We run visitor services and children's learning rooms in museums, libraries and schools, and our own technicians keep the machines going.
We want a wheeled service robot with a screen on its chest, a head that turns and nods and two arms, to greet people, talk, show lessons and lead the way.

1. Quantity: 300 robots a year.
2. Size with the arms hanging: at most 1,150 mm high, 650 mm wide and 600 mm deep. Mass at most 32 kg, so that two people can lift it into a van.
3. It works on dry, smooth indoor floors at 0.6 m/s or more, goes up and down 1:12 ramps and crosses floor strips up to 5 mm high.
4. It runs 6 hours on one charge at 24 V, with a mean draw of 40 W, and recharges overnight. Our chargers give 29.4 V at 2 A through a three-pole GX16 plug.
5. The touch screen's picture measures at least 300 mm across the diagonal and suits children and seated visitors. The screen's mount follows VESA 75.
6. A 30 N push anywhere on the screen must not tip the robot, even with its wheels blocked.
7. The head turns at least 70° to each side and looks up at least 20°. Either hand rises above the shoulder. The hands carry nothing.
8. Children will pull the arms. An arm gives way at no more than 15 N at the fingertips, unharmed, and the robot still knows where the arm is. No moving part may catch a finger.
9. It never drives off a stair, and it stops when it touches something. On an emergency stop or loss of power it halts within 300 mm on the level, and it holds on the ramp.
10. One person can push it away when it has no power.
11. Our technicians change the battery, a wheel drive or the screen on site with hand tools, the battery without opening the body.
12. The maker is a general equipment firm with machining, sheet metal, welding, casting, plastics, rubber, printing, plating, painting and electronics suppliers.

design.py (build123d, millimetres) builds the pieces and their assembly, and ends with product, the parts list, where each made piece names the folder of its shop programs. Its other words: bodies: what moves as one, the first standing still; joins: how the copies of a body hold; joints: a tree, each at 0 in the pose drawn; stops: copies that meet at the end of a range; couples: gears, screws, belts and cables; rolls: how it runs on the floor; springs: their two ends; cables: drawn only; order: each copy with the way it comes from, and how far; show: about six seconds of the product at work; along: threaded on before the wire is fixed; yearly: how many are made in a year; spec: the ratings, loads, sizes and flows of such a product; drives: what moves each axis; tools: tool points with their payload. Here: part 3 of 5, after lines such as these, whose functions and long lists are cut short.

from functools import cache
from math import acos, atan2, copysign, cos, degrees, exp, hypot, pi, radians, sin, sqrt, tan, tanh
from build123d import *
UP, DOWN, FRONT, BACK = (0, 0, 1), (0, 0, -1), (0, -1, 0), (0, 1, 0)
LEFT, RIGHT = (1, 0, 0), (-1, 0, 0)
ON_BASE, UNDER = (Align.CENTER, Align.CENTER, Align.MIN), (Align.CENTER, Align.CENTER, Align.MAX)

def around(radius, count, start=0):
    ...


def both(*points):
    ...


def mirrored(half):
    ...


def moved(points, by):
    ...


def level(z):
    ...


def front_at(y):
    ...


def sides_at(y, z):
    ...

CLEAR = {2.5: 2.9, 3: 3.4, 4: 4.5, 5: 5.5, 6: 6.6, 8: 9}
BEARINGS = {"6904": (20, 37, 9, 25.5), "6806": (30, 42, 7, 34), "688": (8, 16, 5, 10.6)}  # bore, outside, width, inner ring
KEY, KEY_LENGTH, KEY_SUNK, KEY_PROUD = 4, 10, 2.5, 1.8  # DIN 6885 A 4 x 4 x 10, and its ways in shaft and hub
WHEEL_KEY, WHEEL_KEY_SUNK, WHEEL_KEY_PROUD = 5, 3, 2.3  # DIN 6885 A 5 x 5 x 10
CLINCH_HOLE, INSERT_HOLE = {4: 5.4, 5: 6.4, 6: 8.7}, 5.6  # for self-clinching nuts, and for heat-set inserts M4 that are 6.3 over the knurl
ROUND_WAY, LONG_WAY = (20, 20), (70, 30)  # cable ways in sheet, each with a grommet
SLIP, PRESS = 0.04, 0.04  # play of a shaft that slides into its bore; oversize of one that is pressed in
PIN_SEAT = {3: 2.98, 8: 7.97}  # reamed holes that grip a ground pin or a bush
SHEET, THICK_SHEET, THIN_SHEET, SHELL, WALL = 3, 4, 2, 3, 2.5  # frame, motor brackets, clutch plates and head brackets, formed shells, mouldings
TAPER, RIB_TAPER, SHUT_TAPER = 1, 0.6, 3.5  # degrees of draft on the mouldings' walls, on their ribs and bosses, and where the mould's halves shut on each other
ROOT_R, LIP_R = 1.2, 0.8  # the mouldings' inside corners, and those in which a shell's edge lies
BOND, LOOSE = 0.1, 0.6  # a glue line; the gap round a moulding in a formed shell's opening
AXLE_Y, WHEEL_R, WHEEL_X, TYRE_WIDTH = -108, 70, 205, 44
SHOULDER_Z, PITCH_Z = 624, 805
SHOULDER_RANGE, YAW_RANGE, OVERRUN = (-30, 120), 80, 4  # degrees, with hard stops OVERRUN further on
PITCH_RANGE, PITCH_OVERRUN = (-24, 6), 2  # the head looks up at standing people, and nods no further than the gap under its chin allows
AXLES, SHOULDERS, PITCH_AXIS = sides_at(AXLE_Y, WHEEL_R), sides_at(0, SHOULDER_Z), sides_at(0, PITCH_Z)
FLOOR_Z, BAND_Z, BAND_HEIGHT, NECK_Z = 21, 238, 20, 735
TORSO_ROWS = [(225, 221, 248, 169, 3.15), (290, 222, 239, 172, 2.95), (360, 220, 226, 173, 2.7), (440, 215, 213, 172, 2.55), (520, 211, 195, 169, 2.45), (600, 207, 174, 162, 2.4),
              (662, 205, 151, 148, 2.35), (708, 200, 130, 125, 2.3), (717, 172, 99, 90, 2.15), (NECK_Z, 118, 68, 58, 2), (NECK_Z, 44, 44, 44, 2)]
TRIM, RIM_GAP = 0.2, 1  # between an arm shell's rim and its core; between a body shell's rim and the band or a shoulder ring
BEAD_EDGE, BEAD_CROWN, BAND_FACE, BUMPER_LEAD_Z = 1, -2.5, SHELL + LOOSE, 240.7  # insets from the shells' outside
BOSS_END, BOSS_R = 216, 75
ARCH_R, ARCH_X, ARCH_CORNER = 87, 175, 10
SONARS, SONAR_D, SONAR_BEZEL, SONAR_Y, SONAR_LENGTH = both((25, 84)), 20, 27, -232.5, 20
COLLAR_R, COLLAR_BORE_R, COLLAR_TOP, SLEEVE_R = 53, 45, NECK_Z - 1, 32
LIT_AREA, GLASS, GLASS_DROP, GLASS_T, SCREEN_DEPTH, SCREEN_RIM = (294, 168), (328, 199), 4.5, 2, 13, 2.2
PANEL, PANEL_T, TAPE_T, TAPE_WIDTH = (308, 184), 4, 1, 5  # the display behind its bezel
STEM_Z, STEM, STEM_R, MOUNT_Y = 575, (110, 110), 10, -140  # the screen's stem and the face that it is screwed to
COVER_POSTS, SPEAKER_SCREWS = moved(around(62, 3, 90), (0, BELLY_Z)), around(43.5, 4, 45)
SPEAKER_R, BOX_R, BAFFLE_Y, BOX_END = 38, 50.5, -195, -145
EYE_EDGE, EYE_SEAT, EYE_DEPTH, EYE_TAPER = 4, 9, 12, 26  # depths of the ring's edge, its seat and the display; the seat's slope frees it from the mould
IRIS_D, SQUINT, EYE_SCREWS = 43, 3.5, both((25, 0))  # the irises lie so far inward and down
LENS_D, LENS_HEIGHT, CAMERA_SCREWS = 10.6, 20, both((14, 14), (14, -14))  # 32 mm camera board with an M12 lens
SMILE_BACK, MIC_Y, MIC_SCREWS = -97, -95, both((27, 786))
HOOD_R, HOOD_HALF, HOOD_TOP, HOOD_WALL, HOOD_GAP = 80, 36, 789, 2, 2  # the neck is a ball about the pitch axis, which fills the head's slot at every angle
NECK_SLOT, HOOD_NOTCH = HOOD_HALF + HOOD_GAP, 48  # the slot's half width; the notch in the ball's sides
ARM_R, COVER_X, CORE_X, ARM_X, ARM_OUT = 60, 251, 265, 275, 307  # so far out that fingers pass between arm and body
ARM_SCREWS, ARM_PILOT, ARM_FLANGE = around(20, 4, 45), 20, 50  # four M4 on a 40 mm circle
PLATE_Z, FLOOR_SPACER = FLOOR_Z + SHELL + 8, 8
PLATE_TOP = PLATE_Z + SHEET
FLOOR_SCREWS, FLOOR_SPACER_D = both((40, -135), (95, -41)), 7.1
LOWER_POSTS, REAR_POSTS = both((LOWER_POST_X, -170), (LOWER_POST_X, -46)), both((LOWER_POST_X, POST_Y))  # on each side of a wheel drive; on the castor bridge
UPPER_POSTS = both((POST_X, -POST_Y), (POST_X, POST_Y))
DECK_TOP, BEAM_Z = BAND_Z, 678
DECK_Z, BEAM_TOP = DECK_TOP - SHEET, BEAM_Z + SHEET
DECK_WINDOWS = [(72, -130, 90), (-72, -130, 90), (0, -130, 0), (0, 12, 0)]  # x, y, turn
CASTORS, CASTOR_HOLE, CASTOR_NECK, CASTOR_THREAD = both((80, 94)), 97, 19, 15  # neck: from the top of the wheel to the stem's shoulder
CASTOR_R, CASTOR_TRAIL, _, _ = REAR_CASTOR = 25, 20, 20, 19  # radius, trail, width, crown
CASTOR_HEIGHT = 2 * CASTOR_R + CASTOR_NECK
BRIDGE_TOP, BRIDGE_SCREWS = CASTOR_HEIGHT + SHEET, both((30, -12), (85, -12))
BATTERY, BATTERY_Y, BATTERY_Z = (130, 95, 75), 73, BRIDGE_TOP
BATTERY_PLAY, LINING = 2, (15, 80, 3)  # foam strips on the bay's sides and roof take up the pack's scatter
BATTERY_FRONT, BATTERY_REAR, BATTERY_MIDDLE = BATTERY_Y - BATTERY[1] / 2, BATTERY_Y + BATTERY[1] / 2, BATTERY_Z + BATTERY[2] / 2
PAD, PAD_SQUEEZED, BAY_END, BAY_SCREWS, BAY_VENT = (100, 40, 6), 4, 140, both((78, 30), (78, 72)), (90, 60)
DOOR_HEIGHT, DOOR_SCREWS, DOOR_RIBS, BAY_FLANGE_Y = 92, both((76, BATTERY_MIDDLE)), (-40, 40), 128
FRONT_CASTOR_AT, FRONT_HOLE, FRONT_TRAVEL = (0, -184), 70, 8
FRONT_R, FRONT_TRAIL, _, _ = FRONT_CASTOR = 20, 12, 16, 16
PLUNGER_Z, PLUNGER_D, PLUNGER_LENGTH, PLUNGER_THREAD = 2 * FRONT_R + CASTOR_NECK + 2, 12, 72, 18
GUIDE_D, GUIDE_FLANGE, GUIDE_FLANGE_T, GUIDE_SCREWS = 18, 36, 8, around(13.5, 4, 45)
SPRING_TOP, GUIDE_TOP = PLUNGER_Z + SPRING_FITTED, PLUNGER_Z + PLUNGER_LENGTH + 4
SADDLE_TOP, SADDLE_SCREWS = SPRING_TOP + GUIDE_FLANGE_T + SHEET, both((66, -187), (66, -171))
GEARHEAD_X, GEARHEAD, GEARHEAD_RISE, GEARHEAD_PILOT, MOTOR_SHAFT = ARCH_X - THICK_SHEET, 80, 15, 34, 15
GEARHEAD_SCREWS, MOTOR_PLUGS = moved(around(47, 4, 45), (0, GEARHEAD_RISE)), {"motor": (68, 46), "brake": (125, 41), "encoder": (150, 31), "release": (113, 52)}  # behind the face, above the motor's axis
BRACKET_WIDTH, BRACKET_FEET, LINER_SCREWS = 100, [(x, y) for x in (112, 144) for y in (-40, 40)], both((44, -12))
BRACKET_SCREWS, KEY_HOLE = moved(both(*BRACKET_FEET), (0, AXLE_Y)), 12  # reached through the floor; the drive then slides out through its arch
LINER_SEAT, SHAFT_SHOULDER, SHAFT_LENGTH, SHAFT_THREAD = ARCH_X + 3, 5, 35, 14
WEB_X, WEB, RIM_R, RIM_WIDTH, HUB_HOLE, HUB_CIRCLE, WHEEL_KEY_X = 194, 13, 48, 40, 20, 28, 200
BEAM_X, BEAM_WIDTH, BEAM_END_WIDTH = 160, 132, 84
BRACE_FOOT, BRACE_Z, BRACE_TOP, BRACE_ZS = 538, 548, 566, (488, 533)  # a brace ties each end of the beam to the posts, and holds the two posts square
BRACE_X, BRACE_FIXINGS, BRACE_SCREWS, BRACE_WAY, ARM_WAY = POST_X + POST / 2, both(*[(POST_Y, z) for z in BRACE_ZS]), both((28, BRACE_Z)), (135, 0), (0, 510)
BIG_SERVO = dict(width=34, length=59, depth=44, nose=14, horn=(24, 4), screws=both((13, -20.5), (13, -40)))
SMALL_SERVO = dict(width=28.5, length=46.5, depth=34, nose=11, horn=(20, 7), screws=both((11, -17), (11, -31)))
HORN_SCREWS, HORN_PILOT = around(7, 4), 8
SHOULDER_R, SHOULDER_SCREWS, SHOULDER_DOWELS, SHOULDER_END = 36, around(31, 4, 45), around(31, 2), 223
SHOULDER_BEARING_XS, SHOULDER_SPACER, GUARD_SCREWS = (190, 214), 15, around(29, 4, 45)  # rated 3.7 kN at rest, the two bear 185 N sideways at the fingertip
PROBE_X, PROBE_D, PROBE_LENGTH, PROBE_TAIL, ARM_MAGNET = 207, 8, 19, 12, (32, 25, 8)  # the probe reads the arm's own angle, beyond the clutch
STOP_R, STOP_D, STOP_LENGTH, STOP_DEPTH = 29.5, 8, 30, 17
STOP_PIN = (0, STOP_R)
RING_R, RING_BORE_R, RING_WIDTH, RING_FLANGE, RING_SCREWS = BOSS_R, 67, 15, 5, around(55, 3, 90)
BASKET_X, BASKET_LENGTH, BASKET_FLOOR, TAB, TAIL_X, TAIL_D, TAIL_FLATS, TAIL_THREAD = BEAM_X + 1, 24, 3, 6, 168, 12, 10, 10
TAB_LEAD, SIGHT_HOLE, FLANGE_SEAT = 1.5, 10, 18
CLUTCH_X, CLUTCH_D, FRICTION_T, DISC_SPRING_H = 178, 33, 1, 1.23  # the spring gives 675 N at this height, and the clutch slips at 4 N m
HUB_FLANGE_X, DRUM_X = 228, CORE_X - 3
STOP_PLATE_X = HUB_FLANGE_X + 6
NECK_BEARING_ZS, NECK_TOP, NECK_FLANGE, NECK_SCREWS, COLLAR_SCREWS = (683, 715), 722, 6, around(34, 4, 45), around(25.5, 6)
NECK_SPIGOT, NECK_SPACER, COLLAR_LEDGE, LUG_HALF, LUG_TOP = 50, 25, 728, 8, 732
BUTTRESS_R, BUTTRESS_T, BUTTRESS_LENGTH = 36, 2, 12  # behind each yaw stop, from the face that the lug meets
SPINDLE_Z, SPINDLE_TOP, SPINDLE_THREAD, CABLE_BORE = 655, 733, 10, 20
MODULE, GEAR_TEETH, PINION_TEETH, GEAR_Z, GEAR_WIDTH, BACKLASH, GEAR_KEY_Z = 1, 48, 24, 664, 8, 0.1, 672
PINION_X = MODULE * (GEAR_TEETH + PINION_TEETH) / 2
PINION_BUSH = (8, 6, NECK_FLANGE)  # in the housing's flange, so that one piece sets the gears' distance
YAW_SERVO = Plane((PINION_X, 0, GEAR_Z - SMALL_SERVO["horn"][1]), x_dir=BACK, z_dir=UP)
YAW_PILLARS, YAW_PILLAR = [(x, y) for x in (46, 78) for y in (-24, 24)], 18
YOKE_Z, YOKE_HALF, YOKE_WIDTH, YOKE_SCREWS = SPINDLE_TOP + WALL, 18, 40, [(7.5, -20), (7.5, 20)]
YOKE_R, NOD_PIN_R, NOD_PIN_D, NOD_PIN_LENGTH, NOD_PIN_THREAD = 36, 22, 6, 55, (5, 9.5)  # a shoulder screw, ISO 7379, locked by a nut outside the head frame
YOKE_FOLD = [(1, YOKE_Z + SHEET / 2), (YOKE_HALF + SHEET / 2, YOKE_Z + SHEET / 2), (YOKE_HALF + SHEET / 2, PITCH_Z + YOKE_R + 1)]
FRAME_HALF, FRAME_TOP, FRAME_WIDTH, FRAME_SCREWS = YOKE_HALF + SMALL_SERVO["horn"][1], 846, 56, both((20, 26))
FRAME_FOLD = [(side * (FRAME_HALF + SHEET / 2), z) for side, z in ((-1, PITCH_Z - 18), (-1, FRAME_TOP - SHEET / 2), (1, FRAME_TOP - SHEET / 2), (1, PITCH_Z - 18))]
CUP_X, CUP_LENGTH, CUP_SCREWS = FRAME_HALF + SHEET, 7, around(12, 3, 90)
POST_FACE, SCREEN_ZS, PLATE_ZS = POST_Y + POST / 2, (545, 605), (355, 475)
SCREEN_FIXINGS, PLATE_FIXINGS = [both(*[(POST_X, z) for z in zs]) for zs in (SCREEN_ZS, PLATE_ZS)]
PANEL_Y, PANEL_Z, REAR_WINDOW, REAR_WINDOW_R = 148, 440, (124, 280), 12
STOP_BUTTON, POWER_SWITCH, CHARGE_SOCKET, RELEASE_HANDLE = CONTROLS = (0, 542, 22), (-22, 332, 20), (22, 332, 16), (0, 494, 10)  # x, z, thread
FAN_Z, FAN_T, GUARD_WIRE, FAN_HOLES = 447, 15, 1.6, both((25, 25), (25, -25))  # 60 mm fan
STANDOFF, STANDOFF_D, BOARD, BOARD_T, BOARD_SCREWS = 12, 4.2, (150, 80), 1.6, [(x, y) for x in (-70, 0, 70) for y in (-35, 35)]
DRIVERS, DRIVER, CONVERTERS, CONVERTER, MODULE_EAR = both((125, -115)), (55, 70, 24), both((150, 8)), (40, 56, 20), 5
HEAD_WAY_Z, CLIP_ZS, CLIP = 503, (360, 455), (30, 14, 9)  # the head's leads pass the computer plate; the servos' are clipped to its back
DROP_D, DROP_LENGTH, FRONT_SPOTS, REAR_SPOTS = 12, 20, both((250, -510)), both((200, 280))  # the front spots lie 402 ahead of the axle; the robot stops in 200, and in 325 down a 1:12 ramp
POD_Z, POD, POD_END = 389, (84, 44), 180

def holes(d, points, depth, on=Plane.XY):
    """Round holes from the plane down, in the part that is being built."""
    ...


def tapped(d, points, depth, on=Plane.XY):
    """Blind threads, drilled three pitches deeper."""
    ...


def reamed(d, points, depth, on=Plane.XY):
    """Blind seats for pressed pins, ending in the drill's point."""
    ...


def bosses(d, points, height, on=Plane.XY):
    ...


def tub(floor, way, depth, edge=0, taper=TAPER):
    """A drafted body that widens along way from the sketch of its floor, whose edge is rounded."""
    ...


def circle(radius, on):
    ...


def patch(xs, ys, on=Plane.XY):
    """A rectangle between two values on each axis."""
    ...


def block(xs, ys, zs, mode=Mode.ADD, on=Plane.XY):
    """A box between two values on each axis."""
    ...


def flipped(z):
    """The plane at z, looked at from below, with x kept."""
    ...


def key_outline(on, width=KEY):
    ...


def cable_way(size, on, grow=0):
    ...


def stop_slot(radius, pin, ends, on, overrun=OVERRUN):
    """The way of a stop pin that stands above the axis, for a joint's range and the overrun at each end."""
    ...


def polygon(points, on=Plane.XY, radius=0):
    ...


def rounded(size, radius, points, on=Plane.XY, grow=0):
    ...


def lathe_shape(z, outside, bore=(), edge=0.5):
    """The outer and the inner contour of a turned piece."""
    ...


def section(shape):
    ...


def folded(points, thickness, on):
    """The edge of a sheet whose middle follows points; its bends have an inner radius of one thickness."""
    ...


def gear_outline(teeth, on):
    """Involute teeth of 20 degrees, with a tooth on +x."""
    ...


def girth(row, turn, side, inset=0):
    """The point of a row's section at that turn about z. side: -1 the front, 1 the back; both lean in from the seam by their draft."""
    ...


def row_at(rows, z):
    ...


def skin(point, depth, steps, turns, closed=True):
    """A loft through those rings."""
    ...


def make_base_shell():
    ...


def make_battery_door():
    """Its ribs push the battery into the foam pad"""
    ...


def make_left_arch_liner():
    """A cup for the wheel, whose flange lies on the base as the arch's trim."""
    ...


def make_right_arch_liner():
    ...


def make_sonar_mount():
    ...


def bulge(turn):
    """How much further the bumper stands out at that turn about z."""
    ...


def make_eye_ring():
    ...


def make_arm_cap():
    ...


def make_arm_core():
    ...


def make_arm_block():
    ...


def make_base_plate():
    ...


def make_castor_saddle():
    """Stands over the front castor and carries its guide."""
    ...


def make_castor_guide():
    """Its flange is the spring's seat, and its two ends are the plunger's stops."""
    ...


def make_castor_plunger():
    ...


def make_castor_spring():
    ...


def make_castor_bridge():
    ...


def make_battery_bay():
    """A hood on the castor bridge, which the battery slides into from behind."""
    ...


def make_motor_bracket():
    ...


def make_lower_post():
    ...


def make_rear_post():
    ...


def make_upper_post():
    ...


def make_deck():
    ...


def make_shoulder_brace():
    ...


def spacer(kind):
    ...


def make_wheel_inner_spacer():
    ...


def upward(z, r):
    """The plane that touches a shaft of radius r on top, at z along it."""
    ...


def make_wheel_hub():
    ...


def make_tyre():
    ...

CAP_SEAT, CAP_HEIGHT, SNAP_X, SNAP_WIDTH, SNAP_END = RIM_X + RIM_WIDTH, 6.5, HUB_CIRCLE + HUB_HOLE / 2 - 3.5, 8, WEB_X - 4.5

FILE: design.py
def snap_back(x):
    """The drafted back of a snap arm, which is at x under the cap's rim."""
    return Plane((x, 0, CAP_SEAT), z_dir=(1, 0, tan(radians(RIB_TAPER))))


def cap_room(depth):
    return tub(circle(RIM_R - 0.4 - depth, level(CAP_SEAT + CAP_HEIGHT - depth * 0.8)), DOWN, CAP_HEIGHT - depth * 0.8, 2 - depth / 3)


def make_wheel_cap():
    hole, tip, barb = HUB_HOLE / 2 - 0.2, WEB_X + 0.15, 0.9
    with BuildPart() as snap:  # its back slopes by 45 degrees, and the two let go at a pull of 4 N, twenty times the cap's weight
        with Locations((HUB_CIRCLE, 0)):
            add(revolve(polygon([(0, CAP_SEAT), (hole, CAP_SEAT), (hole, tip), (hole + barb, tip - barb), (hole + barb, tip - 1.4), (hole - 0.6, SNAP_END), (0, SNAP_END)], Plane.XZ), Axis.Z, mode=Mode.PRIVATE))
        block((0, RIM_R), (-SNAP_WIDTH / 2, SNAP_WIDTH / 2), (0, 300), Mode.INTERSECT)
        split(bisect_by=snap_back(SNAP_X))
        add(tub(patch((SNAP_X, HUB_CIRCLE + hole + barb + 0.1), (-SNAP_WIDTH / 2, SNAP_WIDTH / 2), level(CAP_SEAT)), UP, CAP_HEIGHT - 1))
    with BuildPart() as part:
        add(cap_room(0))
        add(cap_room(WALL), mode=Mode.SUBTRACT)
        with PolarLocations(0, 2):
            add(snap.part)
    return part.part


# ---------------------------------------------------------------- shoulder

CLUTCH_END, (SHOULDER_BORE, SHOULDER_WIDTH) = CLUTCH_X + 2 * (THIN_SHEET + FRICTION_T), BEARINGS["6904"][1:3]
CLUTCH_DISC_X, FLANGE_LENGTH = CLUTCH_X + THIN_SHEET + FRICTION_T, SHOULDER_BEARING_XS[0] - CLUTCH_END
SHOULDER_HOUSING = lathe_shape(BEAM_X, [(2 * SHOULDER_R, SHOULDER_END - BEAM_X)], [(54, SHOULDER_BEARING_XS[0] - BEAM_X), (SHOULDER_BORE, SHOULDER_WIDTH), (33.5, SHOULDER_SPACER), (SHOULDER_BORE, SHOULDER_WIDTH)])
SHOULDER_HUB = lathe_shape(TAIL_X, [(TAIL_D, CLUTCH_END + 0.5 - TAIL_X), (FLANGE_SEAT + PRESS, FLANGE_LENGTH), (20, SHOULDER_END - SHOULDER_BEARING_XS[0] - 0.5), (23.5, HUB_FLANGE_X - SHOULDER_END),
                                    (ARM_FLANGE, STOP_PLATE_X - HUB_FLANGE_X), (ARM_PILOT, CORE_X + 4 - STOP_PLATE_X)])
CLUTCH_FLANGE = lathe_shape(CLUTCH_END, [(CLUTCH_D, FLANGE_LENGTH - 1), (25, 1)], [(FLANGE_SEAT, FLANGE_LENGTH)], 0.3)
MAGNET_SPACER = lathe_shape(0, [(25, 1), (28, 3), (ARM_MAGNET[1] - BOND, SHOULDER_SPACER - 4)], [(20.2, SHOULDER_SPACER)], 0.3)
BASKET = lathe_shape(BASKET_X - 1.5, [(HORN_PILOT - SLIP, 1.5), (42, BASKET_LENGTH)], [(0, 1.5 + BASKET_FLOOR), (CLUTCH_D + 2, BASKET_LENGTH - BASKET_FLOOR)])
SHOULDER_RING = lathe_shape(BOSS_END - 6, [(2 * (BOSS_R - SHELL - RIM_GAP), 6), (2 * RING_R, RING_WIDTH)],
                            [(137, SHOULDER_END - RING_FLANGE - BOSS_END + 6), (100, RING_FLANGE), (2 * RING_BORE_R, BOSS_END + RING_WIDTH - SHOULDER_END)], 0.8)


def make_shoulder_housing():
    with BuildPart() as part:
        revolve(section(SHOULDER_HOUSING), Axis.Z)
        tapped(4, SHOULDER_SCREWS, 11, flipped(BEAM_X))
        reamed(3, SHOULDER_DOWELS, 7, flipped(BEAM_X))
        tapped(3, GUARD_SCREWS, 9, level(SHOULDER_END))
        reamed(STOP_D, [STOP_PIN], STOP_DEPTH, level(SHOULDER_END))
        holes(PROBE_D, [(0, PROBE_X)], SHOULDER_R, front_at(-SHOULDER_R))
        holes(SIGHT_HOLE, [(0, CLUTCH_DISC_X + 1)], 12, Plane.YZ.offset(SHOULDER_R))  # shows a tab as it enters the basket
    return part.part


def make_shoulder_inner_spacer():
    """Carries the angle probe's magnet."""
    with BuildPart() as part:
        revolve(section(MAGNET_SPACER), Axis.Z)
    return part.part


def make_clutch_flange():
    """Pressed on the hub, it passes half the slipping torque, 2 N m, without play. What a level arm asks beyond that takes up the play of the pressure washer's flats, up to 3.5 degrees from side to side."""
    with BuildPart() as part:
        revolve(section(CLUTCH_FLANGE), Axis.Z)
    return part.part


def make_shoulder_hub():
    with BuildPart() as part:
        revolve(section(SHOULDER_HUB), Axis.Z)
        for side in (1, -1):
            block((-10, 10), (side * TAIL_FLATS / 2, side * 10), (TAIL_X, CLUTCH_END + 0.2), Mode.SUBTRACT)
        holes(4, ARM_SCREWS, STOP_PLATE_X - HUB_FLANGE_X, level(STOP_PLATE_X))
    return part.part


def make_clutch_basket():
    rim = BASKET_X + BASKET_LENGTH
    with BuildPart() as part:
        revolve(section(BASKET), Axis.Z)
        holes(CLEAR[2.5], HORN_SCREWS, BASKET_FLOOR, level(BASKET_X + BASKET_FLOOR))
        extrude(polygon(mirrored([(TAB / 2, rim - TAB), (TAB / 2, rim - TAB_LEAD), (TAB / 2 + TAB_LEAD, rim)]), Plane.YZ), 25, both=True, mode=Mode.SUBTRACT)
    return part.part


def make_clutch_disc():
    with BuildPart() as part:
        with BuildSketch():
            Circle(CLUTCH_D / 2)
            RectangleRounded(42, TAB - 0.2, 0.5)
            Circle(TAIL_D / 2 + 0.15, mode=Mode.SUBTRACT)
        extrude(amount=THIN_SHEET)
    return part.part


def make_pressure_washer():
    with BuildPart() as part:
        with BuildSketch():
            Circle(TAIL_D / 2 + 0.1)
            Rectangle(CLUTCH_D, TAIL_FLATS + 0.2, mode=Mode.INTERSECT)
        bore = extrude(amount=THIN_SHEET, mode=Mode.PRIVATE)
        bosses(CLUTCH_D, [(0, 0)], THIN_SHEET)
        add(bore, mode=Mode.SUBTRACT)
    return part.part


def make_friction_washer():
    with BuildPart() as part:
        bosses(CLUTCH_D, [(0, 0)], FRICTION_T)
        holes(TAIL_D + 0.4, [(0, 0)], FRICTION_T, level(FRICTION_T))
    return part.part


def make_shoulder_ring():
    with BuildPart() as part:
        revolve(section(SHOULDER_RING), Axis.Z)
        holes(3, RING_SCREWS, RING_FLANGE, level(SHOULDER_END))
    return part.part


def make_shoulder_guard():
    top = level(SHEET)
    with BuildPart() as part:
        bosses(2 * RING_BORE_R - 0.5, [(0, 0)], SHEET)
        holes(29, [(0, 0)], SHEET, top)
        holes(CLEAR[3], GUARD_SCREWS + RING_SCREWS, SHEET, top)
        holes(STOP_D + 0.5, [STOP_PIN], SHEET, top)
    return part.part


def arm_disc(d, height=SHEET):
    with BuildPart() as part:
        bosses(d, [(0, 0)], height)
        holes(ARM_PILOT + 0.3, [(0, 0)], height, level(height))
        holes(CLEAR[4], ARM_SCREWS, height, level(height))
    return part.part


def make_stop_plate():
    """Drawn as on the left; the right one is turned by a quarter, which suits its slot to that side."""
    with BuildPart() as part:
        add(arm_disc(2 * STOP_R + STOP_D + 8))
        extrude(stop_slot(STOP_R, STOP_D, SHOULDER_RANGE, Plane.XY), SHEET, UP, mode=Mode.SUBTRACT)
    return part.part


def make_clamp_ring():
    """Spreads the screws' grip over the plastic arm."""
    return arm_disc(ARM_FLANGE + 4)


def make_arm_spacer():
    """Between stop plate and drum, it sets the arm out from the body."""
    return arm_disc(ARM_FLANGE, DRUM_X - STOP_PLATE_X - SHEET)


def drum_body(depth):
    return tub(circle(ARM_R + 1 - depth, level(CORE_X - depth * (CORE_X - DRUM_X) / WALL)), DOWN, CORE_X - HUB_FLANGE_X, ROOT_R if depth else 1.5)


def make_shoulder_drum():
    top = level(CORE_X)
    with BuildPart() as part:
        add(drum_body(0))
        add(drum_body(WALL), mode=Mode.SUBTRACT)
        holes(ARM_PILOT + 0.3, [(0, 0)], CORE_X - DRUM_X, top)
        holes(CLEAR[4], ARM_SCREWS, CORE_X - DRUM_X, top)
    return part.part


# ---------------------------------------------------------------- neck

NECK_HOUSING = lathe_shape(BEAM_Z, [(NECK_SPIGOT, SHEET), (88, NECK_FLANGE), (60, NECK_TOP - BEAM_TOP - NECK_FLANGE)],
                           [(38.5, NECK_BEARING_ZS[0] - BEAM_Z), (BEARINGS["6806"][1], NECK_TOP - NECK_BEARING_ZS[0])])
SPINDLE = lathe_shape(SPINDLE_Z, [(30, NECK_TOP - SPINDLE_Z), (34, SPINDLE_TOP - 5 - NECK_TOP), (58, 5)], [(CABLE_BORE, SPINDLE_TOP - SPINDLE_Z)])
NECK_GEAR = lathe_shape(GEAR_Z, [(MODULE * (GEAR_TEETH + 2), GEAR_WIDTH), (37, NECK_BEARING_ZS[0] - GEAR_Z - GEAR_WIDTH)], [(30 + SLIP, NECK_BEARING_ZS[0] - GEAR_Z)])
PINION = lathe_shape(-1.5, [(HORN_PILOT - SLIP, 1.5), (MODULE * (PINION_TEETH + 2), GEAR_WIDTH), (PINION_BUSH[1] - SLIP, BEAM_TOP + NECK_FLANGE - GEAR_Z - GEAR_WIDTH)])
IDLER_CUP = lathe_shape(0, [(31, CUP_LENGTH)], [(BEARINGS["688"][1], BEARINGS["688"][2]), (13.5, CUP_LENGTH - BEARINGS["688"][2])], 0.3)
IDLER_BUSH = lathe_shape(0, [(10.5, CUP_X - YOKE_HALF - SHEET), (8, BEARINGS["688"][2] - 0.1)], [(3.2, CUP_X - YOKE_HALF - SHEET + BEARINGS["688"][2] - 0.1)], 0.3)


def make_neck_housing():
    with BuildPart() as part:
        revolve(section(NECK_HOUSING), Axis.Z)
        holes(4, NECK_SCREWS, NECK_FLANGE, level(BEAM_TOP + NECK_FLANGE))
        holes(PIN_SEAT[PINION_BUSH[0]], [(PINION_X, 0)], NECK_FLANGE, level(BEAM_TOP + NECK_FLANGE))
        tapped(3, COLLAR_SCREWS, 9, level(NECK_TOP))
    return part.part


def make_neck_inner_spacer():
    return spacer("neck inner")


def make_neck_outer_spacer():
    return spacer("neck outer")


def make_neck_spindle():
    with BuildPart() as part:
        revolve(section(SPINDLE), Axis.Z)
        holes(4, both(*YOKE_SCREWS), 5, level(SPINDLE_TOP))
        extrude(key_outline(upward(GEAR_KEY_Z, 15)), -KEY_SUNK, mode=Mode.SUBTRACT)
    return part.part


def make_neck_gear():
    with BuildPart() as part:
        extrude(gear_outline(GEAR_TEETH, level(GEAR_Z)), GEAR_WIDTH, UP)
        bosses(40, [(0, 0)], 20, level(GEAR_Z + GEAR_WIDTH))
        revolve(section(NECK_GEAR), Axis.Z, mode=Mode.INTERSECT)
        block((-KEY / 2, KEY / 2), (0, 15 + KEY_PROUD), (GEAR_Z, NECK_TOP), Mode.SUBTRACT)
    return part.part


def make_neck_pinion():
    with BuildPart() as part:
        extrude(gear_outline(PINION_TEETH, level(-2)), GEAR_WIDTH + 2, UP)
        bosses(PINION_BUSH[0], [(0, 0)], 20, level(GEAR_WIDTH))
        revolve(section(PINION), Axis.Z, mode=Mode.INTERSECT)
        holes(CLEAR[2.5], HORN_SCREWS, GEAR_WIDTH, level(GEAR_WIDTH))
    return part.part


def make_yaw_plate():
    """Drawn on the servo's face."""
    top = level(SHEET)
    with BuildPart() as part:
        extrude(rounded((60, 44), 5, [(0, -26)]), SHEET)
        holes(SMALL_SERVO["horn"][0] + 2, [(0, 0)], SHEET, top)
        holes(CLEAR[2.5], SMALL_SERVO["screws"], SHEET, top)
        holes(CLEAR[3], [(y, PINION_X - x) for x, y in YAW_PILLARS], SHEET, top)
    return part.part


def make_neck_collar():
    floor, lean = NECK_TOP + 3, 0.2
    top = [(19.3, floor), (COLLAR_BORE_R - lean, floor), (COLLAR_BORE_R, COLLAR_TOP), (COLLAR_R - lean, COLLAR_TOP), (COLLAR_R, COLLAR_LEDGE), (COLLAR_R + 5, COLLAR_LEDGE)]
    under = [(COLLAR_R + 5, COLLAR_LEDGE - WALL), (COLLAR_R - WALL, COLLAR_LEDGE - WALL), (COLLAR_R - WALL - lean, COLLAR_TOP - WALL), (COLLAR_BORE_R + WALL, COLLAR_TOP - WALL),
             (COLLAR_BORE_R + WALL - lean, NECK_TOP), (19.3, NECK_TOP)]
    with BuildPart() as part:
        with BuildSketch(Plane.XZ) as profile:
            add(polygon(top + under))
            fillet([profile.vertices().sort_by_distance((*corner, 0))[0] for corner in top[1:4] + under[2:5]], 1)
        revolve(axis=Axis.Z)
        holes(CLEAR[3], COLLAR_SCREWS, 3, level(floor))
        for side in (1, -1):  # the stops, each with a buttress behind its free end
            end = level(LUG_TOP).rotated((0, 0, 90 + side * (YAW_RANGE + OVERRUN)))
            stop = patch((SLEEVE_R + 3, COLLAR_BORE_R), (side * LUG_HALF, side * (LUG_HALF + 3)), end)
            buttress = patch((BUTTRESS_R, BUTTRESS_R + BUTTRESS_T), (side * (LUG_HALF + 1), side * (LUG_HALF + BUTTRESS_LENGTH)), end)
            for rib in (stop, buttress):
                add(tub(rib, DOWN, LUG_TOP - floor + 1))
    return part.part


def sleeve_body(depth, top):
    """The neck's ball with its flat sides, sunk by depth, up to that height."""
    half = HOOD_HALF - depth - (HOOD_TOP - SPINDLE_TOP) * tan(radians(TAPER))
    floor = SPINDLE_TOP + depth * WALL / HOOD_WALL
    with BuildPart() as part:
        add(tub(patch((-half, half), (-100, 100), level(floor)), UP, top - floor))
        with Locations(PITCH_AXIS[0] * Rot(0, 0, 90)):
            Sphere(HOOD_R - depth, mode=Mode.INTERSECT)
    return part.part


def make_neck_sleeve():
    """A hollow ball on a skirt. It covers the pitch drive, and leaves small gaps: 2 to the head, and to the collar under 5 at the front and back and about 10 at the flat sides."""
    skirt, lug = SPINDLE_TOP - 5.5, lambda inset: patch((inset - LUG_HALF, LUG_HALF - inset), (SLEEVE_R - 1 + inset, COLLAR_BORE_R - 2 - inset), level(skirt))
    with BuildPart() as room:
        add(sleeve_body(HOOD_WALL, PITCH_Z))
        fillet(room.faces().filter_by(GeomType.PLANE).edges().filter_by(lambda edge: edge.bounding_box().min.Z < HOOD_TOP), ROOT_R)
    with BuildPart() as part:
        add(sleeve_body(0, HOOD_TOP))
        revolve(polygon([(29.2, SPINDLE_TOP + 1), (29.3, skirt), (SLEEVE_R - 0.1, skirt), (SLEEVE_R, SPINDLE_TOP + 1)], Plane.XZ), Axis.Z)
        add(tub(lug(0), UP, 12))  # the stop lug
        add(tub(lug(WALL), UP, SPINDLE_TOP - skirt, taper=-TAPER), mode=Mode.SUBTRACT)
        add(room.part, mode=Mode.SUBTRACT)
        holes(HOOD_NOTCH, [(0, 0)], 2 * NECK_SLOT, PITCH_AXIS[0].offset(NECK_SLOT))  # clears the idler bearing and the horn's screws
        holes(CABLE_BORE, [(0, 0)], WALL, level(YOKE_Z))
        holes(CLEAR[4], both(*YOKE_SCREWS), WALL, level(YOKE_Z))
    return part.part


PITCH_FACE = Plane((YOKE_HALF + SHEET, 0, PITCH_Z), x_dir=BACK, z_dir=LEFT)


def yoke(nods):
    half = YOKE_WIDTH / 2
    with BuildPart() as part:
        extrude(folded(YOKE_FOLD, SHEET, Plane.XZ), 26, both=True)
        extrude(polygon([(0, -26), (12.5, -26), (12.5, -half), (30, -half), (30, half), (12.5, half), (12.5, 26), (0, 26)], level(YOKE_Z), 1.5), 120, UP, mode=Mode.INTERSECT)
        with BuildSketch(PITCH_FACE.offset(1)):
            with Locations((0, YOKE_R)):
                Rectangle(2 * YOKE_WIDTH, YOKE_R)
            Circle(YOKE_R, mode=Mode.SUBTRACT)
        extrude(amount=-SHEET - 2, mode=Mode.SUBTRACT)
        extrude(stop_slot(NOD_PIN_R, NOD_PIN_D, nods, PITCH_FACE, PITCH_OVERRUN), SHEET, RIGHT, mode=Mode.SUBTRACT)
        holes(CABLE_BORE + 1, [(0, 0)], SHEET, level(YOKE_Z + SHEET))
        holes(CLEAR[4], YOKE_SCREWS, SHEET, level(YOKE_Z + SHEET))
    return part.part


def make_pitch_bracket():
    with BuildPart() as part:
        add(yoke(PITCH_RANGE))
        holes(SMALL_SERVO["horn"][0] + 2, [(0, 0)], SHEET, PITCH_FACE)
        holes(CLEAR[2.5], SMALL_SERVO["screws"], SHEET, PITCH_FACE)
    return part.part


def make_idler_bracket():
    with BuildPart() as part:
        add(yoke([-nod for nod in PITCH_RANGE[::-1]]))
        holes(3, [(0, 0)], SHEET, PITCH_FACE)
    return part.part


def make_head_frame():
    half, low = FRAME_WIDTH / 2, FRAME_FOLD[0][1]
    horn, idler = [side.offset(CUP_X) for side in PITCH_AXIS]
    with BuildPart() as part:
        extrude(folded(FRAME_FOLD, SHEET, Plane.XZ), half, both=True)
        extrude(polygon(mirrored([(14, low), (half, PITCH_Z + 15), (half, FRAME_TOP + 20)]), Plane.YZ, 10), 40, both=True, mode=Mode.INTERSECT)
        holes(CLEAR[2.5], HORN_SCREWS, SHEET, horn)
        holes(13.5, [(0, 0)], SHEET, idler)
        holes(3, CUP_SCREWS, SHEET, idler)
        for side, pin in ((horn, NOD_PIN_D), (idler, NOD_PIN_THREAD[0])):
            holes(3, FRAME_SCREWS, SHEET, side)
            holes(pin, [(0, NOD_PIN_R)], SHEET, side)
    return part.part


def make_idler_cup():
    with BuildPart() as part:
        revolve(section(IDLER_CUP), Axis.Z)
        holes(CLEAR[3], CUP_SCREWS, CUP_LENGTH, level(CUP_LENGTH))
    return part.part


def make_idler_bush():
    with BuildPart() as part:
        revolve(section(IDLER_BUSH), Axis.Z)
    return part.part


# ---------------------------------------------------------------- standard parts

CAP_HEADS = {2.5: (4.5, 2), 3: (5.5, 2.5), 4: (7, 3), 5: (8.5, 4), 6: (10, 5)}  # ISO 4762: head, key
BUTTON_HEADS = {3: (5.7, 1.65, 2), 4: (7.6, 2.2, 2.5), 5: (9.5, 2.75, 3), 6: (10.5, 3.3, 4)}  # ISO 7380: head, height, key
PAN_HEADS = {2.2: (4.2, 1.8), 2.9: (5.5, 2.4)}  # head, height
CLINCH_NUTS = {4: (7.9, 2), 5: (8.7, 2), 6: (11, 4)}  # body, height


def hexagon(across_flats, z):
    with BuildSketch(level(z)) as sketch:
        RegularPolygon(across_flats / 2, 6, major_radius=False)
    return sketch.sketch


@cache
def make_cap_screw(d, length):
    head, key = CAP_HEADS[d]
    with BuildPart() as part:
        Cylinder(d / 2, length, align=UNDER)
        Cylinder(head / 2, d, align=ON_BASE)
        extrude(hexagon(key, d), -d / 2, mode=Mode.SUBTRACT)
    return part.part


@cache
def make_button_screw(d, length):
    head, height, key = BUTTON_HEADS[d]
    with BuildPart() as part:
        Cylinder(d / 2, length, align=UNDER)
        Cylinder(head / 2, height, align=ON_BASE)
        fillet(part.edges().sort_by(Axis.Z)[-1], 0.8 * height)
        extrude(hexagon(key, height), -0.6 * height, mode=Mode.SUBTRACT)
    return part.part


@cache
def make_tapping_screw(d, length):
    head, height = PAN_HEADS[d]
    with BuildPart() as part:
        revolve(polygon([(0, -length), (0.1 * d, -length), (d / 2, 0.8 * d - length), (d / 2, 0), (head / 2, 0), (head / 2, 0.6 * height), (head / 3, height), (0, height)], Plane.XZ), Axis.Z)
        for turn in (0, 90):
            block((-d / 2, d / 2), (-0.3, 0.3), (height / 2, height), Mode.SUBTRACT, Plane.XY.rotated((0, 0, turn)))
    return part.part


@cache
def make_clinch_nut(d):
    body, height = CLINCH_NUTS[d]
    with BuildPart() as part:
        Cylinder(body / 2, height, align=ON_BASE)
        Cylinder(CLINCH_HOLE[d] / 2, 0.9, align=UNDER)
        holes(d, [(0, 0)], height + 0.9, level(height))
    return part.part


@cache
def make_grommet(size):
    """On a sheet whose upper face is z = 0."""
    lip, wall = 1.5, 2
    with BuildPart() as part:
        extrude(cable_way(size, level(lip), 1.5), -SHEET - 2 * lip)
        extrude(cable_way(size, level(0), 2), -SHEET, mode=Mode.SUBTRACT)
        extrude(cable_way(size, level(0)), -SHEET)
        extrude(cable_way(size, level(lip), -wall), -SHEET - 2 * lip, mode=Mode.SUBTRACT)
    return part.part


@cache
def make_cable_clip():
    width, length, height = CLIP
    with BuildPart() as part:
        extrude(rounded((width, length), 2, [(0, 0)]), height)
        block((2.5 - width / 2, width / 2 - 2.5), (-length, length), (2, height - 2), Mode.SUBTRACT)
    return part.part


@cache
def make_nut(d, across_flats, height):
    with BuildPart() as part:
        extrude(hexagon(across_flats, 0), height)
        holes(d, [(0, 0)], height, level(height))
    return part.part


@cache
def make_flange_nut():
    with BuildPart() as part:
        add(make_nut(5, 8, 5))
        add(make_ring(11.8, 5, 1))
    return part.part


@cache
def make_ring(outside, bore, height):
    """A washer, spacer, standoff or insert; with no bore, a pin or a magnet."""
    with BuildPart() as part:
        bosses(outside, [(0, 0)], height)
        if bore:
            holes(bore, [(0, 0)], height, level(height))
    return part.part


def make_insert():
    # The knurl, which melts into the wall, is left off
    with BuildPart() as part:
        Cylinder(INSERT_HOLE / 2, 8, align=UNDER)
        holes(4, [(0, 0)], 8)
    return part.part


def make_nod_pin():
    """Drawn on its shoulder."""
    d, length = NOD_PIN_THREAD
    with BuildPart() as part:
        revolve(section(lathe_shape(-length, [(d, length), (NOD_PIN_D - SLIP, NOD_PIN_LENGTH), (10, 4.5)], edge=0.3)), Axis.Z)
        extrude(hexagon(3, NOD_PIN_LENGTH + 4.5), -2.5, mode=Mode.SUBTRACT)
    return part.part


def make_lock_nut():
    with BuildPart() as part:
        bosses(45, [(0, 0)], 7)
        holes(30, [(0, 0)], 7, level(7))
        with PolarLocations(22.5, 4):
            Box(4, 5, 14, mode=Mode.SUBTRACT)
    return part.part


def make_disc_spring():
    with BuildPart() as part:
        revolve(polygon([(6.1, 0), (12.5, DISC_SPRING_H - 0.9), (12.5, DISC_SPRING_H), (6.1, 0.9)], Plane.XZ), Axis.Z)
    return part.part


@cache
def make_key(width=KEY, sunk=KEY_SUNK):
    with BuildPart() as part:
        extrude(key_outline(level(-sunk), width), width)
    return part.part


@cache
def make_inner_ring(name):
    bore, _, width, shoulder = BEARINGS[name]
    return make_ring(shoulder, bore, width)


@cache
def make_outer_ring(name):
    _, outside, width, shoulder = BEARINGS[name]
    with BuildPart() as part:
        bosses(outside, [(0, 0)], width)
        holes(shoulder + 0.2, [(0, 0)], width, level(width))
        for face in (level(width), flipped(0)):
            holes(shoulder + 0.55 * (outside - shoulder), [(0, 0)], 0.3, face)
    return part.part

# ---------------------------------------------------------------- bought units

def make_gearmotor():
    """Drawn on the gearhead's face, about its shaft: gearhead, motor, brake with its hand release, and encoder."""
    centre = [(0, GEARHEAD_RISE)]
    with BuildPart() as part:
        extrude(rounded((GEARHEAD, GEARHEAD), 5, centre), -56)
        bosses(76, centre, 52, level(-108))
        bosses(66, centre, 34, level(-142))
        bosses(50, centre, 16, level(-158))
        for behind_face, height in MOTOR_PLUGS.values():
            block((-7, 7), (GEARHEAD_RISE, GEARHEAD_RISE + height), (-behind_face - 5, 5 - behind_face))
        bosses(GEARHEAD_PILOT, [(0, 0)], 3)
        holes(MOTOR_SHAFT + 5.1, [(0, 0)], 23, level(3))
        holes(5, GEARHEAD_SCREWS, 12)
    return part.part


def make_gearmotor_shaft():
    with BuildPart() as part:
        revolve(section(lathe_shape(-19, [(MOTOR_SHAFT + 5, 19 + SHAFT_SHOULDER), (MOTOR_SHAFT, SHAFT_LENGTH - SHAFT_SHOULDER)])), Axis.Z)
        holes(5, [(0, 0)], SHAFT_THREAD, level(SHAFT_LENGTH))
        extrude(key_outline(upward(WHEEL_KEY_X - GEARHEAD_X, MOTOR_SHAFT / 2), WHEEL_KEY), -WHEEL_KEY_SUNK, mode=Mode.SUBTRACT)
    return part.part


def make_servo(size):
    nose, depth = size["nose"], size["depth"]
    tail = nose - size["length"]
    with BuildPart() as part:
        extrude(rounded((size["width"], size["length"]), 2.5, [(0, (nose + tail) / 2)]), -depth)
        block((-6, 6), (tail - 4, tail), (-depth / 2 - 4, -depth / 2 + 4))
        holes(10.1, [(0, 0)], 8)
        holes(2.5, size["screws"], 5)
    return part.part


def make_servo_horn(size):
    d, height = size["horn"]
    with BuildPart() as part:
        bosses(10, [(0, 0)], 8, level(-7.5))
        bosses(d, [(0, 0)], height - 0.2, level(0.2))
        holes(HORN_PILOT, [(0, 0)], 2, level(height))
        holes(2.5, HORN_SCREWS, height - 0.2, level(height))
    return part.part


def make_castor_stem(size):
    radius, _, _, crown = size
    outline = [(0, 2), (8, 2), (8, 5.9), (5, 5.9), (5, 11), (crown, 11), (crown, 15), (9, 15), (9, CASTOR_NECK), (4, CASTOR_NECK), (4, CASTOR_NECK + CASTOR_THREAD), (0, CASTOR_NECK + CASTOR_THREAD)]
    with BuildPart() as part:
        revolve(polygon(moved(outline, (0, 2 * radius)), Plane.XZ), Axis.Z)
    return part.part


def make_castor_fork(size):
    radius, trail, width, crown = size
    under, inside, axle = 2 * radius + 6, width / 2 + 1, [(trail, radius)]
    with BuildPart() as part:
        extrude(polygon([(7 - crown, under + 2), (trail - 5, radius - 7), (trail + 8, radius - 7), (trail + 8, radius + 7), (crown - 5, under + 2)], Plane.YZ, 1.5), inside + 2, both=True)
        block((-inside, inside), (-30, 60), (0, under), Mode.SUBTRACT)
        bosses(2 * crown, [(0, 0)], 4.9, level(under))
        holes(10.2, [(0, 0)], 6, level(under + 5))
        bosses(6, axle, 2 * inside + 4, Plane.YZ.offset(-inside - 2))
        for x in (-inside, inside - 0.9):
            bosses(10, axle, 0.9, Plane.YZ.offset(x))
    return part.part


def make_castor_wheel(size):
    radius, _, width, _ = size
    with BuildPart() as part:
        Cylinder(radius, width)
        fillet(part.edges().filter_by(GeomType.CIRCLE), width / 4)
        holes(6.1, [(0, 0)], width, level(width / 2))
    return part.part


def make_battery():
    with BuildPart() as part:
        extrude(rounded(BATTERY[:2], 4, [(0, 0)]), BATTERY[2])
        chamfer(part.edges().group_by(Axis.Z)[-1], 2)
        block((-10, 10), (BATTERY[1] / 2, BATTERY[1] / 2 + 5), (BATTERY[2] / 2 + 10, BATTERY[2] / 2 + 20))
        loop = Plane((0, BATTERY[1] / 2, 12))  # to pull it out by
        with BuildPart():
            extrude(rounded((66, 44), 10, [(0, 0)], loop), 16)
            extrude(rounded((66, 44), 10, [(0, 0)], loop, -2), 16, mode=Mode.SUBTRACT)
    return part.part


def make_foam(size):
    with BuildPart() as part:
        extrude(rounded(size[:2], 4, [(0, 0)]), size[2])
    return part.part


def make_drop_sensor():
    with BuildPart() as part:
        Cylinder(DROP_D / 2, DROP_LENGTH, align=UNDER)
        chamfer(part.edges().filter_by(GeomType.CIRCLE), 0.6)
    return part.part


def make_angle_probe():
    with BuildPart() as part:
        Cylinder(PROBE_D / 2, PROBE_LENGTH, align=UNDER)
        extrude(hexagon(13, 0), 5)
        bosses(7, [(0, 0)], PROBE_TAIL)
    return part.part


def make_bumper_strip():
    def ring(inset):
        row = cache(lambda t: row_at(TORSO_ROWS, BAND_Z + BAND_HEIGHT * (t - 0.5)))
        return skin(lambda t, turn: girth(row(t), turn, 1 if sin(turn) > 0 else -1, inset(t) - bulge(turn)), 0, 4, [90 + 5 * k for k in range(72)])
    with BuildPart() as part:
        add(ring(lambda t: BEAD_CROWN + (BEAD_EDGE - BEAD_CROWN) * (2 * t - 1) ** 2))
        add(ring(lambda t: BAND_FACE - BOND), mode=Mode.SUBTRACT)
    return part.part


def make_sonar():
    with BuildPart() as part:
        Cylinder(SONAR_D / 2, SONAR_LENGTH, align=UNDER)
        chamfer(part.edges().sort_by(Axis.Z)[-1], 0.6)
    return part.part


def make_module(size):
    """A driver or converter in its finned case."""
    width, length, height = size
    with BuildPart() as part:
        extrude(rounded((width, length + 4 * MODULE_EAR), 3, [(0, 0)]), 2)
        block((-width / 2, width / 2), (-length / 2, length / 2), (2, height))
        with Locations(level(height)), GridLocations(6, 1, width // 6 - 1, 1):
            Box(3, length - 28, 8, mode=Mode.SUBTRACT)
        holes(CLEAR[3], [(0, end * (length / 2 + MODULE_EAR)) for end in (1, -1)], 2, level(2))
    return part.part


def make_card(size, sink):
    """A bought board with its heat sink, and sockets along its long edges."""
    x, y = size[0] / 2, size[1] / 2
    with BuildPart() as part:
        extrude(rounded(size, 3, [(0, 0)]), BOARD_T)
        block((-sink / 2, sink / 2), (-sink / 2, sink / 2), (BOARD_T, sink / 2))
        with Locations(level(sink / 2)), GridLocations(4, 1, sink // 4 - 1, 1):
            Box(2.5, sink, sink / 2, mode=Mode.SUBTRACT)
        for end in (1, -1):
            block((10 - x, x - 10), (end * y, end * (y - 8)), (BOARD_T, 9))
        holes(3.2, both((x - 4, y - 4), (x - 4, 4 - y)), BOARD_T, level(BOARD_T))
    return part.part


def make_display():
    with BuildPart() as part:
        extrude(rounded(PANEL, 1, [(0, 0)], level(-GLASS_T)), -PANEL_T)
        block((-40, 40), (-45, -5), (-GLASS_T - PANEL_T - 3, -GLASS_T - PANEL_T))
    return part.part


def make_display_tape():
    with BuildPart() as part:
        with BuildSketch():
            Rectangle(*PANEL)
            Rectangle(*[size - 2 * TAPE_WIDTH for size in PANEL], mode=Mode.SUBTRACT)
        extrude(amount=TAPE_T)
    return part.part


def make_speaker():
    with BuildPart() as part:
        revolve(polygon([(0, -38), (24, -38), (24, -22), (SPEAKER_R, -6), (SPEAKER_R, 0), (48, 0), (48, 2), (36, 2), (10, -14), (0, -10)], Plane.XZ), Axis.Z)
        holes(CLEAR[3], SPEAKER_SCREWS, 2, level(2))
    return part.part


def make_eye_display():
    with BuildPart() as part:
        bosses(46, [(0, 0)], BOARD_T)
        extrude(rounded((55, 9), 4, [(0, 0)]), BOARD_T)
        bosses(IRIS_D - 0.4, [(0, 0)], EYE_DEPTH - 2)
        block((-7, 7), (-3, 3), (-4, 0))
        holes(2.4, EYE_SCREWS, BOARD_T, level(BOARD_T))
    return part.part


def make_camera():
    with BuildPart() as part:
        extrude(rounded((32.5, 32.5), 1, [(0, 0)]), -BOARD_T)
        revolve(section(lathe_shape(0, [(16, 9), (12, LENS_HEIGHT - 16), (LENS_D, 7)])), Axis.Z)
        block((-5, 5), (-3, 3), (-5, -BOARD_T))
        holes(2.4, CAMERA_SCREWS, BOARD_T)
    return part.part


def make_microphone():
    with BuildPart() as part:
        extrude(rounded((61, 13), 2, [(0, 0)]), -BOARD_T)
        block((-5, 5), (0, 6), (-6, -BOARD_T))
        holes(2.4, moved(MIC_SCREWS, (0, -MIC_SCREWS[0][1])), BOARD_T)
    return part.part


def make_fan_guard():
    with BuildPart() as part:
        with BuildSketch():
            for radius in (28, 20, 12):
                Circle(radius + GUARD_WIRE / 2)
                Circle(radius - GUARD_WIRE / 2, mode=Mode.SUBTRACT)
            with PolarLocations(0, 2, 45, 180):
                Rectangle(66, GUARD_WIRE)
            with Locations(*FAN_HOLES):
                Circle(4)
        extrude(amount=GUARD_WIRE)
        holes(CLEAR[4], FAN_HOLES, GUARD_WIRE, level(GUARD_WIRE))
    return part.part


def make_fan():
    # The impeller is drawn fast to its frame
    with BuildPart() as part:
        extrude(rounded((60, 60), 4, [(0, 0)]), FAN_T)
        holes(57, [(0, 0)], FAN_T, level(FAN_T))
        holes(4.3, FAN_HOLES, FAN_T, level(FAN_T))
        bosses(25, [(0, 0)], FAN_T - 1)
        with PolarLocations(0, 2, 45, 180):
            Box(59, 3, 2, align=ON_BASE)
        with Locations((0, 0, 8)), PolarLocations(19, 7):
            Box(16, 13, 1, rotation=(35, 0, 0))
    return part.part


def make_stop_button():
    # This button, the main switch and the brakes' release handle are each drawn as one piece
    with BuildPart() as part:
        revolve(section(lathe_shape(-36, [(20, 24), (STOP_BUTTON[2], 12), (29, 6), (18, 10), (40, 12)], edge=2)), Axis.Z)
    return part.part


def make_power_switch():
    with BuildPart() as part:
        revolve(section(lathe_shape(-24, [(18, 14), (POWER_SWITCH[2], 10), (23, 2)])), Axis.Z)
        extrude(polygon([(-7, 2), (7, 2), (7, 6), (-7, 3)], Plane.YZ), 6, both=True)
    return part.part


def make_release_handle():
    """Pulled and given a quarter turn, it draws both brakes off by their Bowden cables."""
    with BuildPart() as part:
        revolve(section(lathe_shape(-40, [(9.5, 28), (RELEASE_HANDLE[2], 12), (16, 3), (7, 20)])), Axis.Z)
        with BuildSketch(level(20)):
            SlotOverall(50, 12)
        extrude(amount=9)
    return part.part


def make_charge_socket():
    with BuildPart() as part:
        revolve(section(lathe_shape(-16, [(12, 6), (CHARGE_SOCKET[2], 10), (19, 2), (CHARGE_SOCKET[2], 6)])), Axis.Z)
        holes(13, [(0, 0)], 10, level(8))
        bosses(2, around(3.5, 3), 8, level(-2))
    return part.part


# ---------------------------------------------------------------- assembly

FLAT, FACING, CENTRE = [Plane.XY], [Plane.XZ], [(0, 0)]
HALF_TURNS = [Plane.XY, Plane.XY.rotated((0, 0, 180))]
YAW_HORN = YAW_SERVO.rotated((0, 0, 180 / PINION_TEETH))
SMALL_HORN, SERVO_X = SMALL_SERVO["horn"][1], BEAM_X - SHEET
REAR_FITTINGS = [Plane((x, PANEL_Y, z), x_dir=RIGHT, z_dir=BACK) for x, z, _ in CONTROLS]
CARD_Y, SIDE_FACES = POST_FACE + STANDOFF, sides_at(0, 0)


def spots(planes, z=0, points=CENTRE, over=False):
    """Places at points on each of the planes, z above it; over: upside down."""
    return [plane.location * Pos(*p, z) * Rot(180 * over, 0, 0) for plane in planes for p in points]


GROMMETS = spots(HALF_TURNS, BRACE_TOP, [BRACE_WAY]) + spots(SIDE_FACES, BRACE_X + SHEET, [ARM_WAY]) + spots(FACING, POST_FACE + SHEET, [(0, HEAD_WAY_Z)])
LONG_GROMMETS = [Pos(x, y, DECK_TOP) * Rot(0, 0, turn) for x, y, turn in DECK_WINDOWS] + spots(FACING, -MOUNT_Y, [(0, STEM_Z)]) + spots(FACING, SHEET - PANEL_Y, [(0, POD_Z)])
POST_BOLTS = spots(FACING, POST_FACE + SHEET, PLATE_FIXINGS + SCREEN_FIXINGS) + spots(FACING, -POST_FACE - SHEET, PLATE_FIXINGS, True) + spots(SIDE_FACES, BRACE_X + SHEET, BRACE_FIXINGS)
BAY_LININGS = ([place * Rot(0, 0, 90) for place in spots(sides_at(BATTERY_Y, BATTERY_MIDDLE), BATTERY[0] / 2 + BATTERY_PLAY, over=True)]
               + spots(FLAT, BATTERY_Z + BATTERY[2] + BATTERY_PLAY, both((54, BATTERY_Y)), True))


def reflected(plane):
    o, x, z = plane.origin, plane.x_dir, plane.z_dir
    return Plane((-o.X, o.Y, o.Z), x_dir=(x.X, -x.Y, -x.Z), z_dir=(-z.X, z.Y, z.Z))


def on_arms(places):
    """Places on the left arm, then their mirror images on the right."""
    return [SHOULDERS[0].location * place for place in places] + [SHOULDERS[1].location * reflected(Plane(place)).location for place in places]


if __name__ == "__main__":
    lower_post, rear_post, upper_post, brace, bracket = make_lower_post(), make_rear_post(), make_upper_post(), make_shoulder_brace(), make_motor_bracket()
    gearmotor, motor_shaft, wheel_inner, wheel_hub, tyre, wheel_cap = make_gearmotor(), make_gearmotor_shaft(), make_wheel_inner_spacer(), make_wheel_hub(), make_tyre(), make_wheel_cap()
    stem, fork, castor_wheel, drop_sensor, sonar, insert = make_castor_stem(REAR_CASTOR), make_castor_fork(REAR_CASTOR), make_castor_wheel(REAR_CASTOR), make_drop_sensor(), make_sonar(), make_insert()
    driver, converter, big_servo, big_horn = make_module(DRIVER), make_module(CONVERTER), make_servo(BIG_SERVO), make_servo_horn(BIG_SERVO)
    small_servo, small_horn, basket, housing, hub = make_servo(SMALL_SERVO), make_servo_horn(SMALL_SERVO), make_clutch_basket(), make_shoulder_housing(), make_shoulder_hub()
    shoulder_inner, flange, disc, pressure, friction = make_shoulder_inner_spacer(), make_clutch_flange(), make_clutch_disc(), make_pressure_washer(), make_friction_washer()
    spring, ring, guard, drum, core, arm_block, arm_cap = make_disc_spring(), make_shoulder_ring(), make_shoulder_guard(), make_shoulder_drum(), make_arm_core(), make_arm_block(), make_arm_cap()
    stop_plate, clamp_ring, probe, eye_display, eye_ring = make_stop_plate(), make_clamp_ring(), make_angle_probe(), make_eye_display(), make_eye_ring()
    assembly = Compound(children=[
        Pos() * make_base_shell(),  # Base shell-1
        Pos() * make_left_arch_liner(),  # Left arch liner-1
        Pos() * make_right_arch_liner(),  # Right arch liner-1
        *[place * make_button_screw(4, 8) for place in spots(AXLES, LINER_SEAT, LINER_SCREWS)],  # Liner screw
        Pos() * make_sonar_mount(),  # Sonar mount-1
        *[place * sonar for place in spots(FACING, -SONAR_Y, SONARS) + spots(FACING, -POD_END, [(0, POD_Z)], True)],  # Sonar
        *[place * make_ring(FLOOR_SPACER_D, 4, FLOOR_SPACER + SHEET) for place in spots(FLAT, PLATE_TOP, FLOOR_SCREWS, True)],  # Floor spacer
        *[place * make_button_screw(4, 12) for place in spots(FLAT, FLOOR_Z, FLOOR_SCREWS, True)],  # Floor screw
        Pos() * make_base_plate(),  # Base plate-1
        *[place * make_clinch_nut(6) for place in spots(FLAT, PLATE_Z, BRIDGE_SCREWS, True)],  # Bridge nut
        *[place * make_clinch_nut(5) for place in spots(FLAT, PLATE_Z, SADDLE_SCREWS, True)],  # Saddle nut
        Pos() * make_castor_saddle(),  # Castor saddle-1
        *[place * make_button_screw(5, 8) for place in spots(FLAT, PLATE_TOP + SHEET, SADDLE_SCREWS)],  # Saddle screw
        Pos(*FRONT_CASTOR_AT) * make_castor_guide(),  # Castor guide-1
        *[place * make_tapping_screw(2.9, 9.5) for place in spots(FLAT, SADDLE_TOP, moved(GUIDE_SCREWS, FRONT_CASTOR_AT))],  # Guide screw
        Pos(*FRONT_CASTOR_AT) * make_castor_plunger(),  # Castor plunger-1
        Pos(*FRONT_CASTOR_AT, PLUNGER_Z) * make_castor_spring(),  # Castor spring-1
        Pos(*FRONT_CASTOR_AT, PLUNGER_Z - 2) * make_ring(24, 8.4, 2),  # Spring washer-1
        Pos(*FRONT_CASTOR_AT, GUIDE_TOP) * make_ring(16, 8.4, 1.6),  # Plunger washer-1
        Pos(*FRONT_CASTOR_AT) * make_castor_stem(FRONT_CASTOR),  # Front castor stem-1
        Pos(*FRONT_CASTOR_AT) * make_castor_fork(FRONT_CASTOR),  # Front castor fork-1
        Pos(*FRONT_CASTOR_AT) * Pos(0, FRONT_TRAIL, FRONT_R) * Rot(0, 90, 0) * make_castor_wheel(FRONT_CASTOR),  # Front castor wheel-1
        *[place * lower_post for place in spots(FLAT, PLATE_TOP, LOWER_POSTS)],  # Lower post
        *[place * rear_post for place in spots(FLAT, BRIDGE_TOP, REAR_POSTS)],  # Rear post
        *[place * make_button_screw(5, 16) for place in spots(FLAT, PLATE_Z, LOWER_POSTS, True) + spots(FLAT, CASTOR_HEIGHT, REAR_POSTS, True)],  # Plate screw

        *[Pos(0, AXLE_Y) * place * bracket for place in spots(HALF_TURNS)],  # Motor bracket
        *[place * make_clinch_nut(6) for place in spots(FLAT, PLATE_TOP + THICK_SHEET, BRACKET_SCREWS)],  # Bracket nut
        *[place * make_button_screw(6, 12) for place in spots(FLAT, PLATE_Z, BRACKET_SCREWS, True)],  # Bracket screw
        *[place * gearmotor for place in spots(AXLES, GEARHEAD_X)],  # Gearmotor
        *[place * motor_shaft for place in spots(AXLES, GEARHEAD_X)],  # Gearmotor shaft
        *[place * make_cap_screw(5, 12) for place in spots(AXLES, ARCH_X, GEARHEAD_SCREWS)],  # Gearhead screw
        *[place * wheel_inner for place in spots(AXLES, GEARHEAD_X + SHAFT_SHOULDER)],  # Wheel inner spacer
        *[place * upward(WHEEL_KEY_X, MOTOR_SHAFT / 2).location * make_key(WHEEL_KEY, WHEEL_KEY_SUNK) for place in spots(AXLES)],  # Wheel key
        *[place * wheel_hub for place in spots(AXLES)],  # Wheel hub
        *[place * tyre for place in spots(AXLES, WHEEL_X)],  # Tyre
        *[place * make_ring(20, 5.3, 1.5) for place in spots(AXLES, WEB_X + WEB)],  # Wheel washer
        *[place * make_cap_screw(5, 12) for place in spots(AXLES, WEB_X + WEB + 1.5)],  # Wheel screw
        *[place * wheel_cap for place in spots(AXLES)],  # Wheel cap

        Pos() * make_castor_bridge(),  # Castor bridge-1
        *[place * make_cap_screw(6, 10) for place in spots(FLAT, PLATE_TOP + SHEET, BRIDGE_SCREWS)],  # Bridge screw
        *[place * stem for place in spots(FLAT, 0, CASTORS)],  # Castor stem
        *[place * fork for place in spots(FLAT, 0, CASTORS)],  # Castor fork
        *[place * Rot(0, 90, 0) * castor_wheel for place in spots(FLAT, CASTOR_R, moved(CASTORS, (0, CASTOR_TRAIL)))],  # Castor wheel
        *[place * make_nut(8, 13, 9.2) for place in spots(FLAT, BRIDGE_TOP, CASTORS) + spots(FLAT, GUIDE_TOP + 1.6, [FRONT_CASTOR_AT])],  # Castor nut
        Pos() * make_battery_bay(),  # Battery bay-1
        *[place * make_cap_screw(3, 6) for place in spots(FLAT, BRIDGE_TOP + 3, BAY_SCREWS)],  # Bay screw
        Pos(0, BATTERY_FRONT - PAD_SQUEEZED, BATTERY_MIDDLE) * Rot(-90, 0, 0) * make_foam(PAD),  # Battery pad-1
        *[place * make_foam(LINING) for place in BAY_LININGS],  # Battery lining
        Pos(0, BATTERY_Y, BATTERY_Z) * make_battery(),  # Battery-1
        Pos() * make_battery_door(),  # Battery door-1
        *[place * make_cap_screw(4, 10) for place in spots(FACING, -BAY_END - 3, DOOR_SCREWS, True)],  # Door screw

        Pos() * make_deck(),  # Deck-1
        *[place * make_grommet(LONG_WAY) for place in LONG_GROMMETS],  # Deck grommet
        *[place * make_cap_screw(5, 16) for place in spots(FLAT, DECK_TOP, LOWER_POSTS + REAR_POSTS)],  # Deck screw
        *[place * upper_post for place in spots(FLAT, DECK_TOP, UPPER_POSTS)],  # Upper post
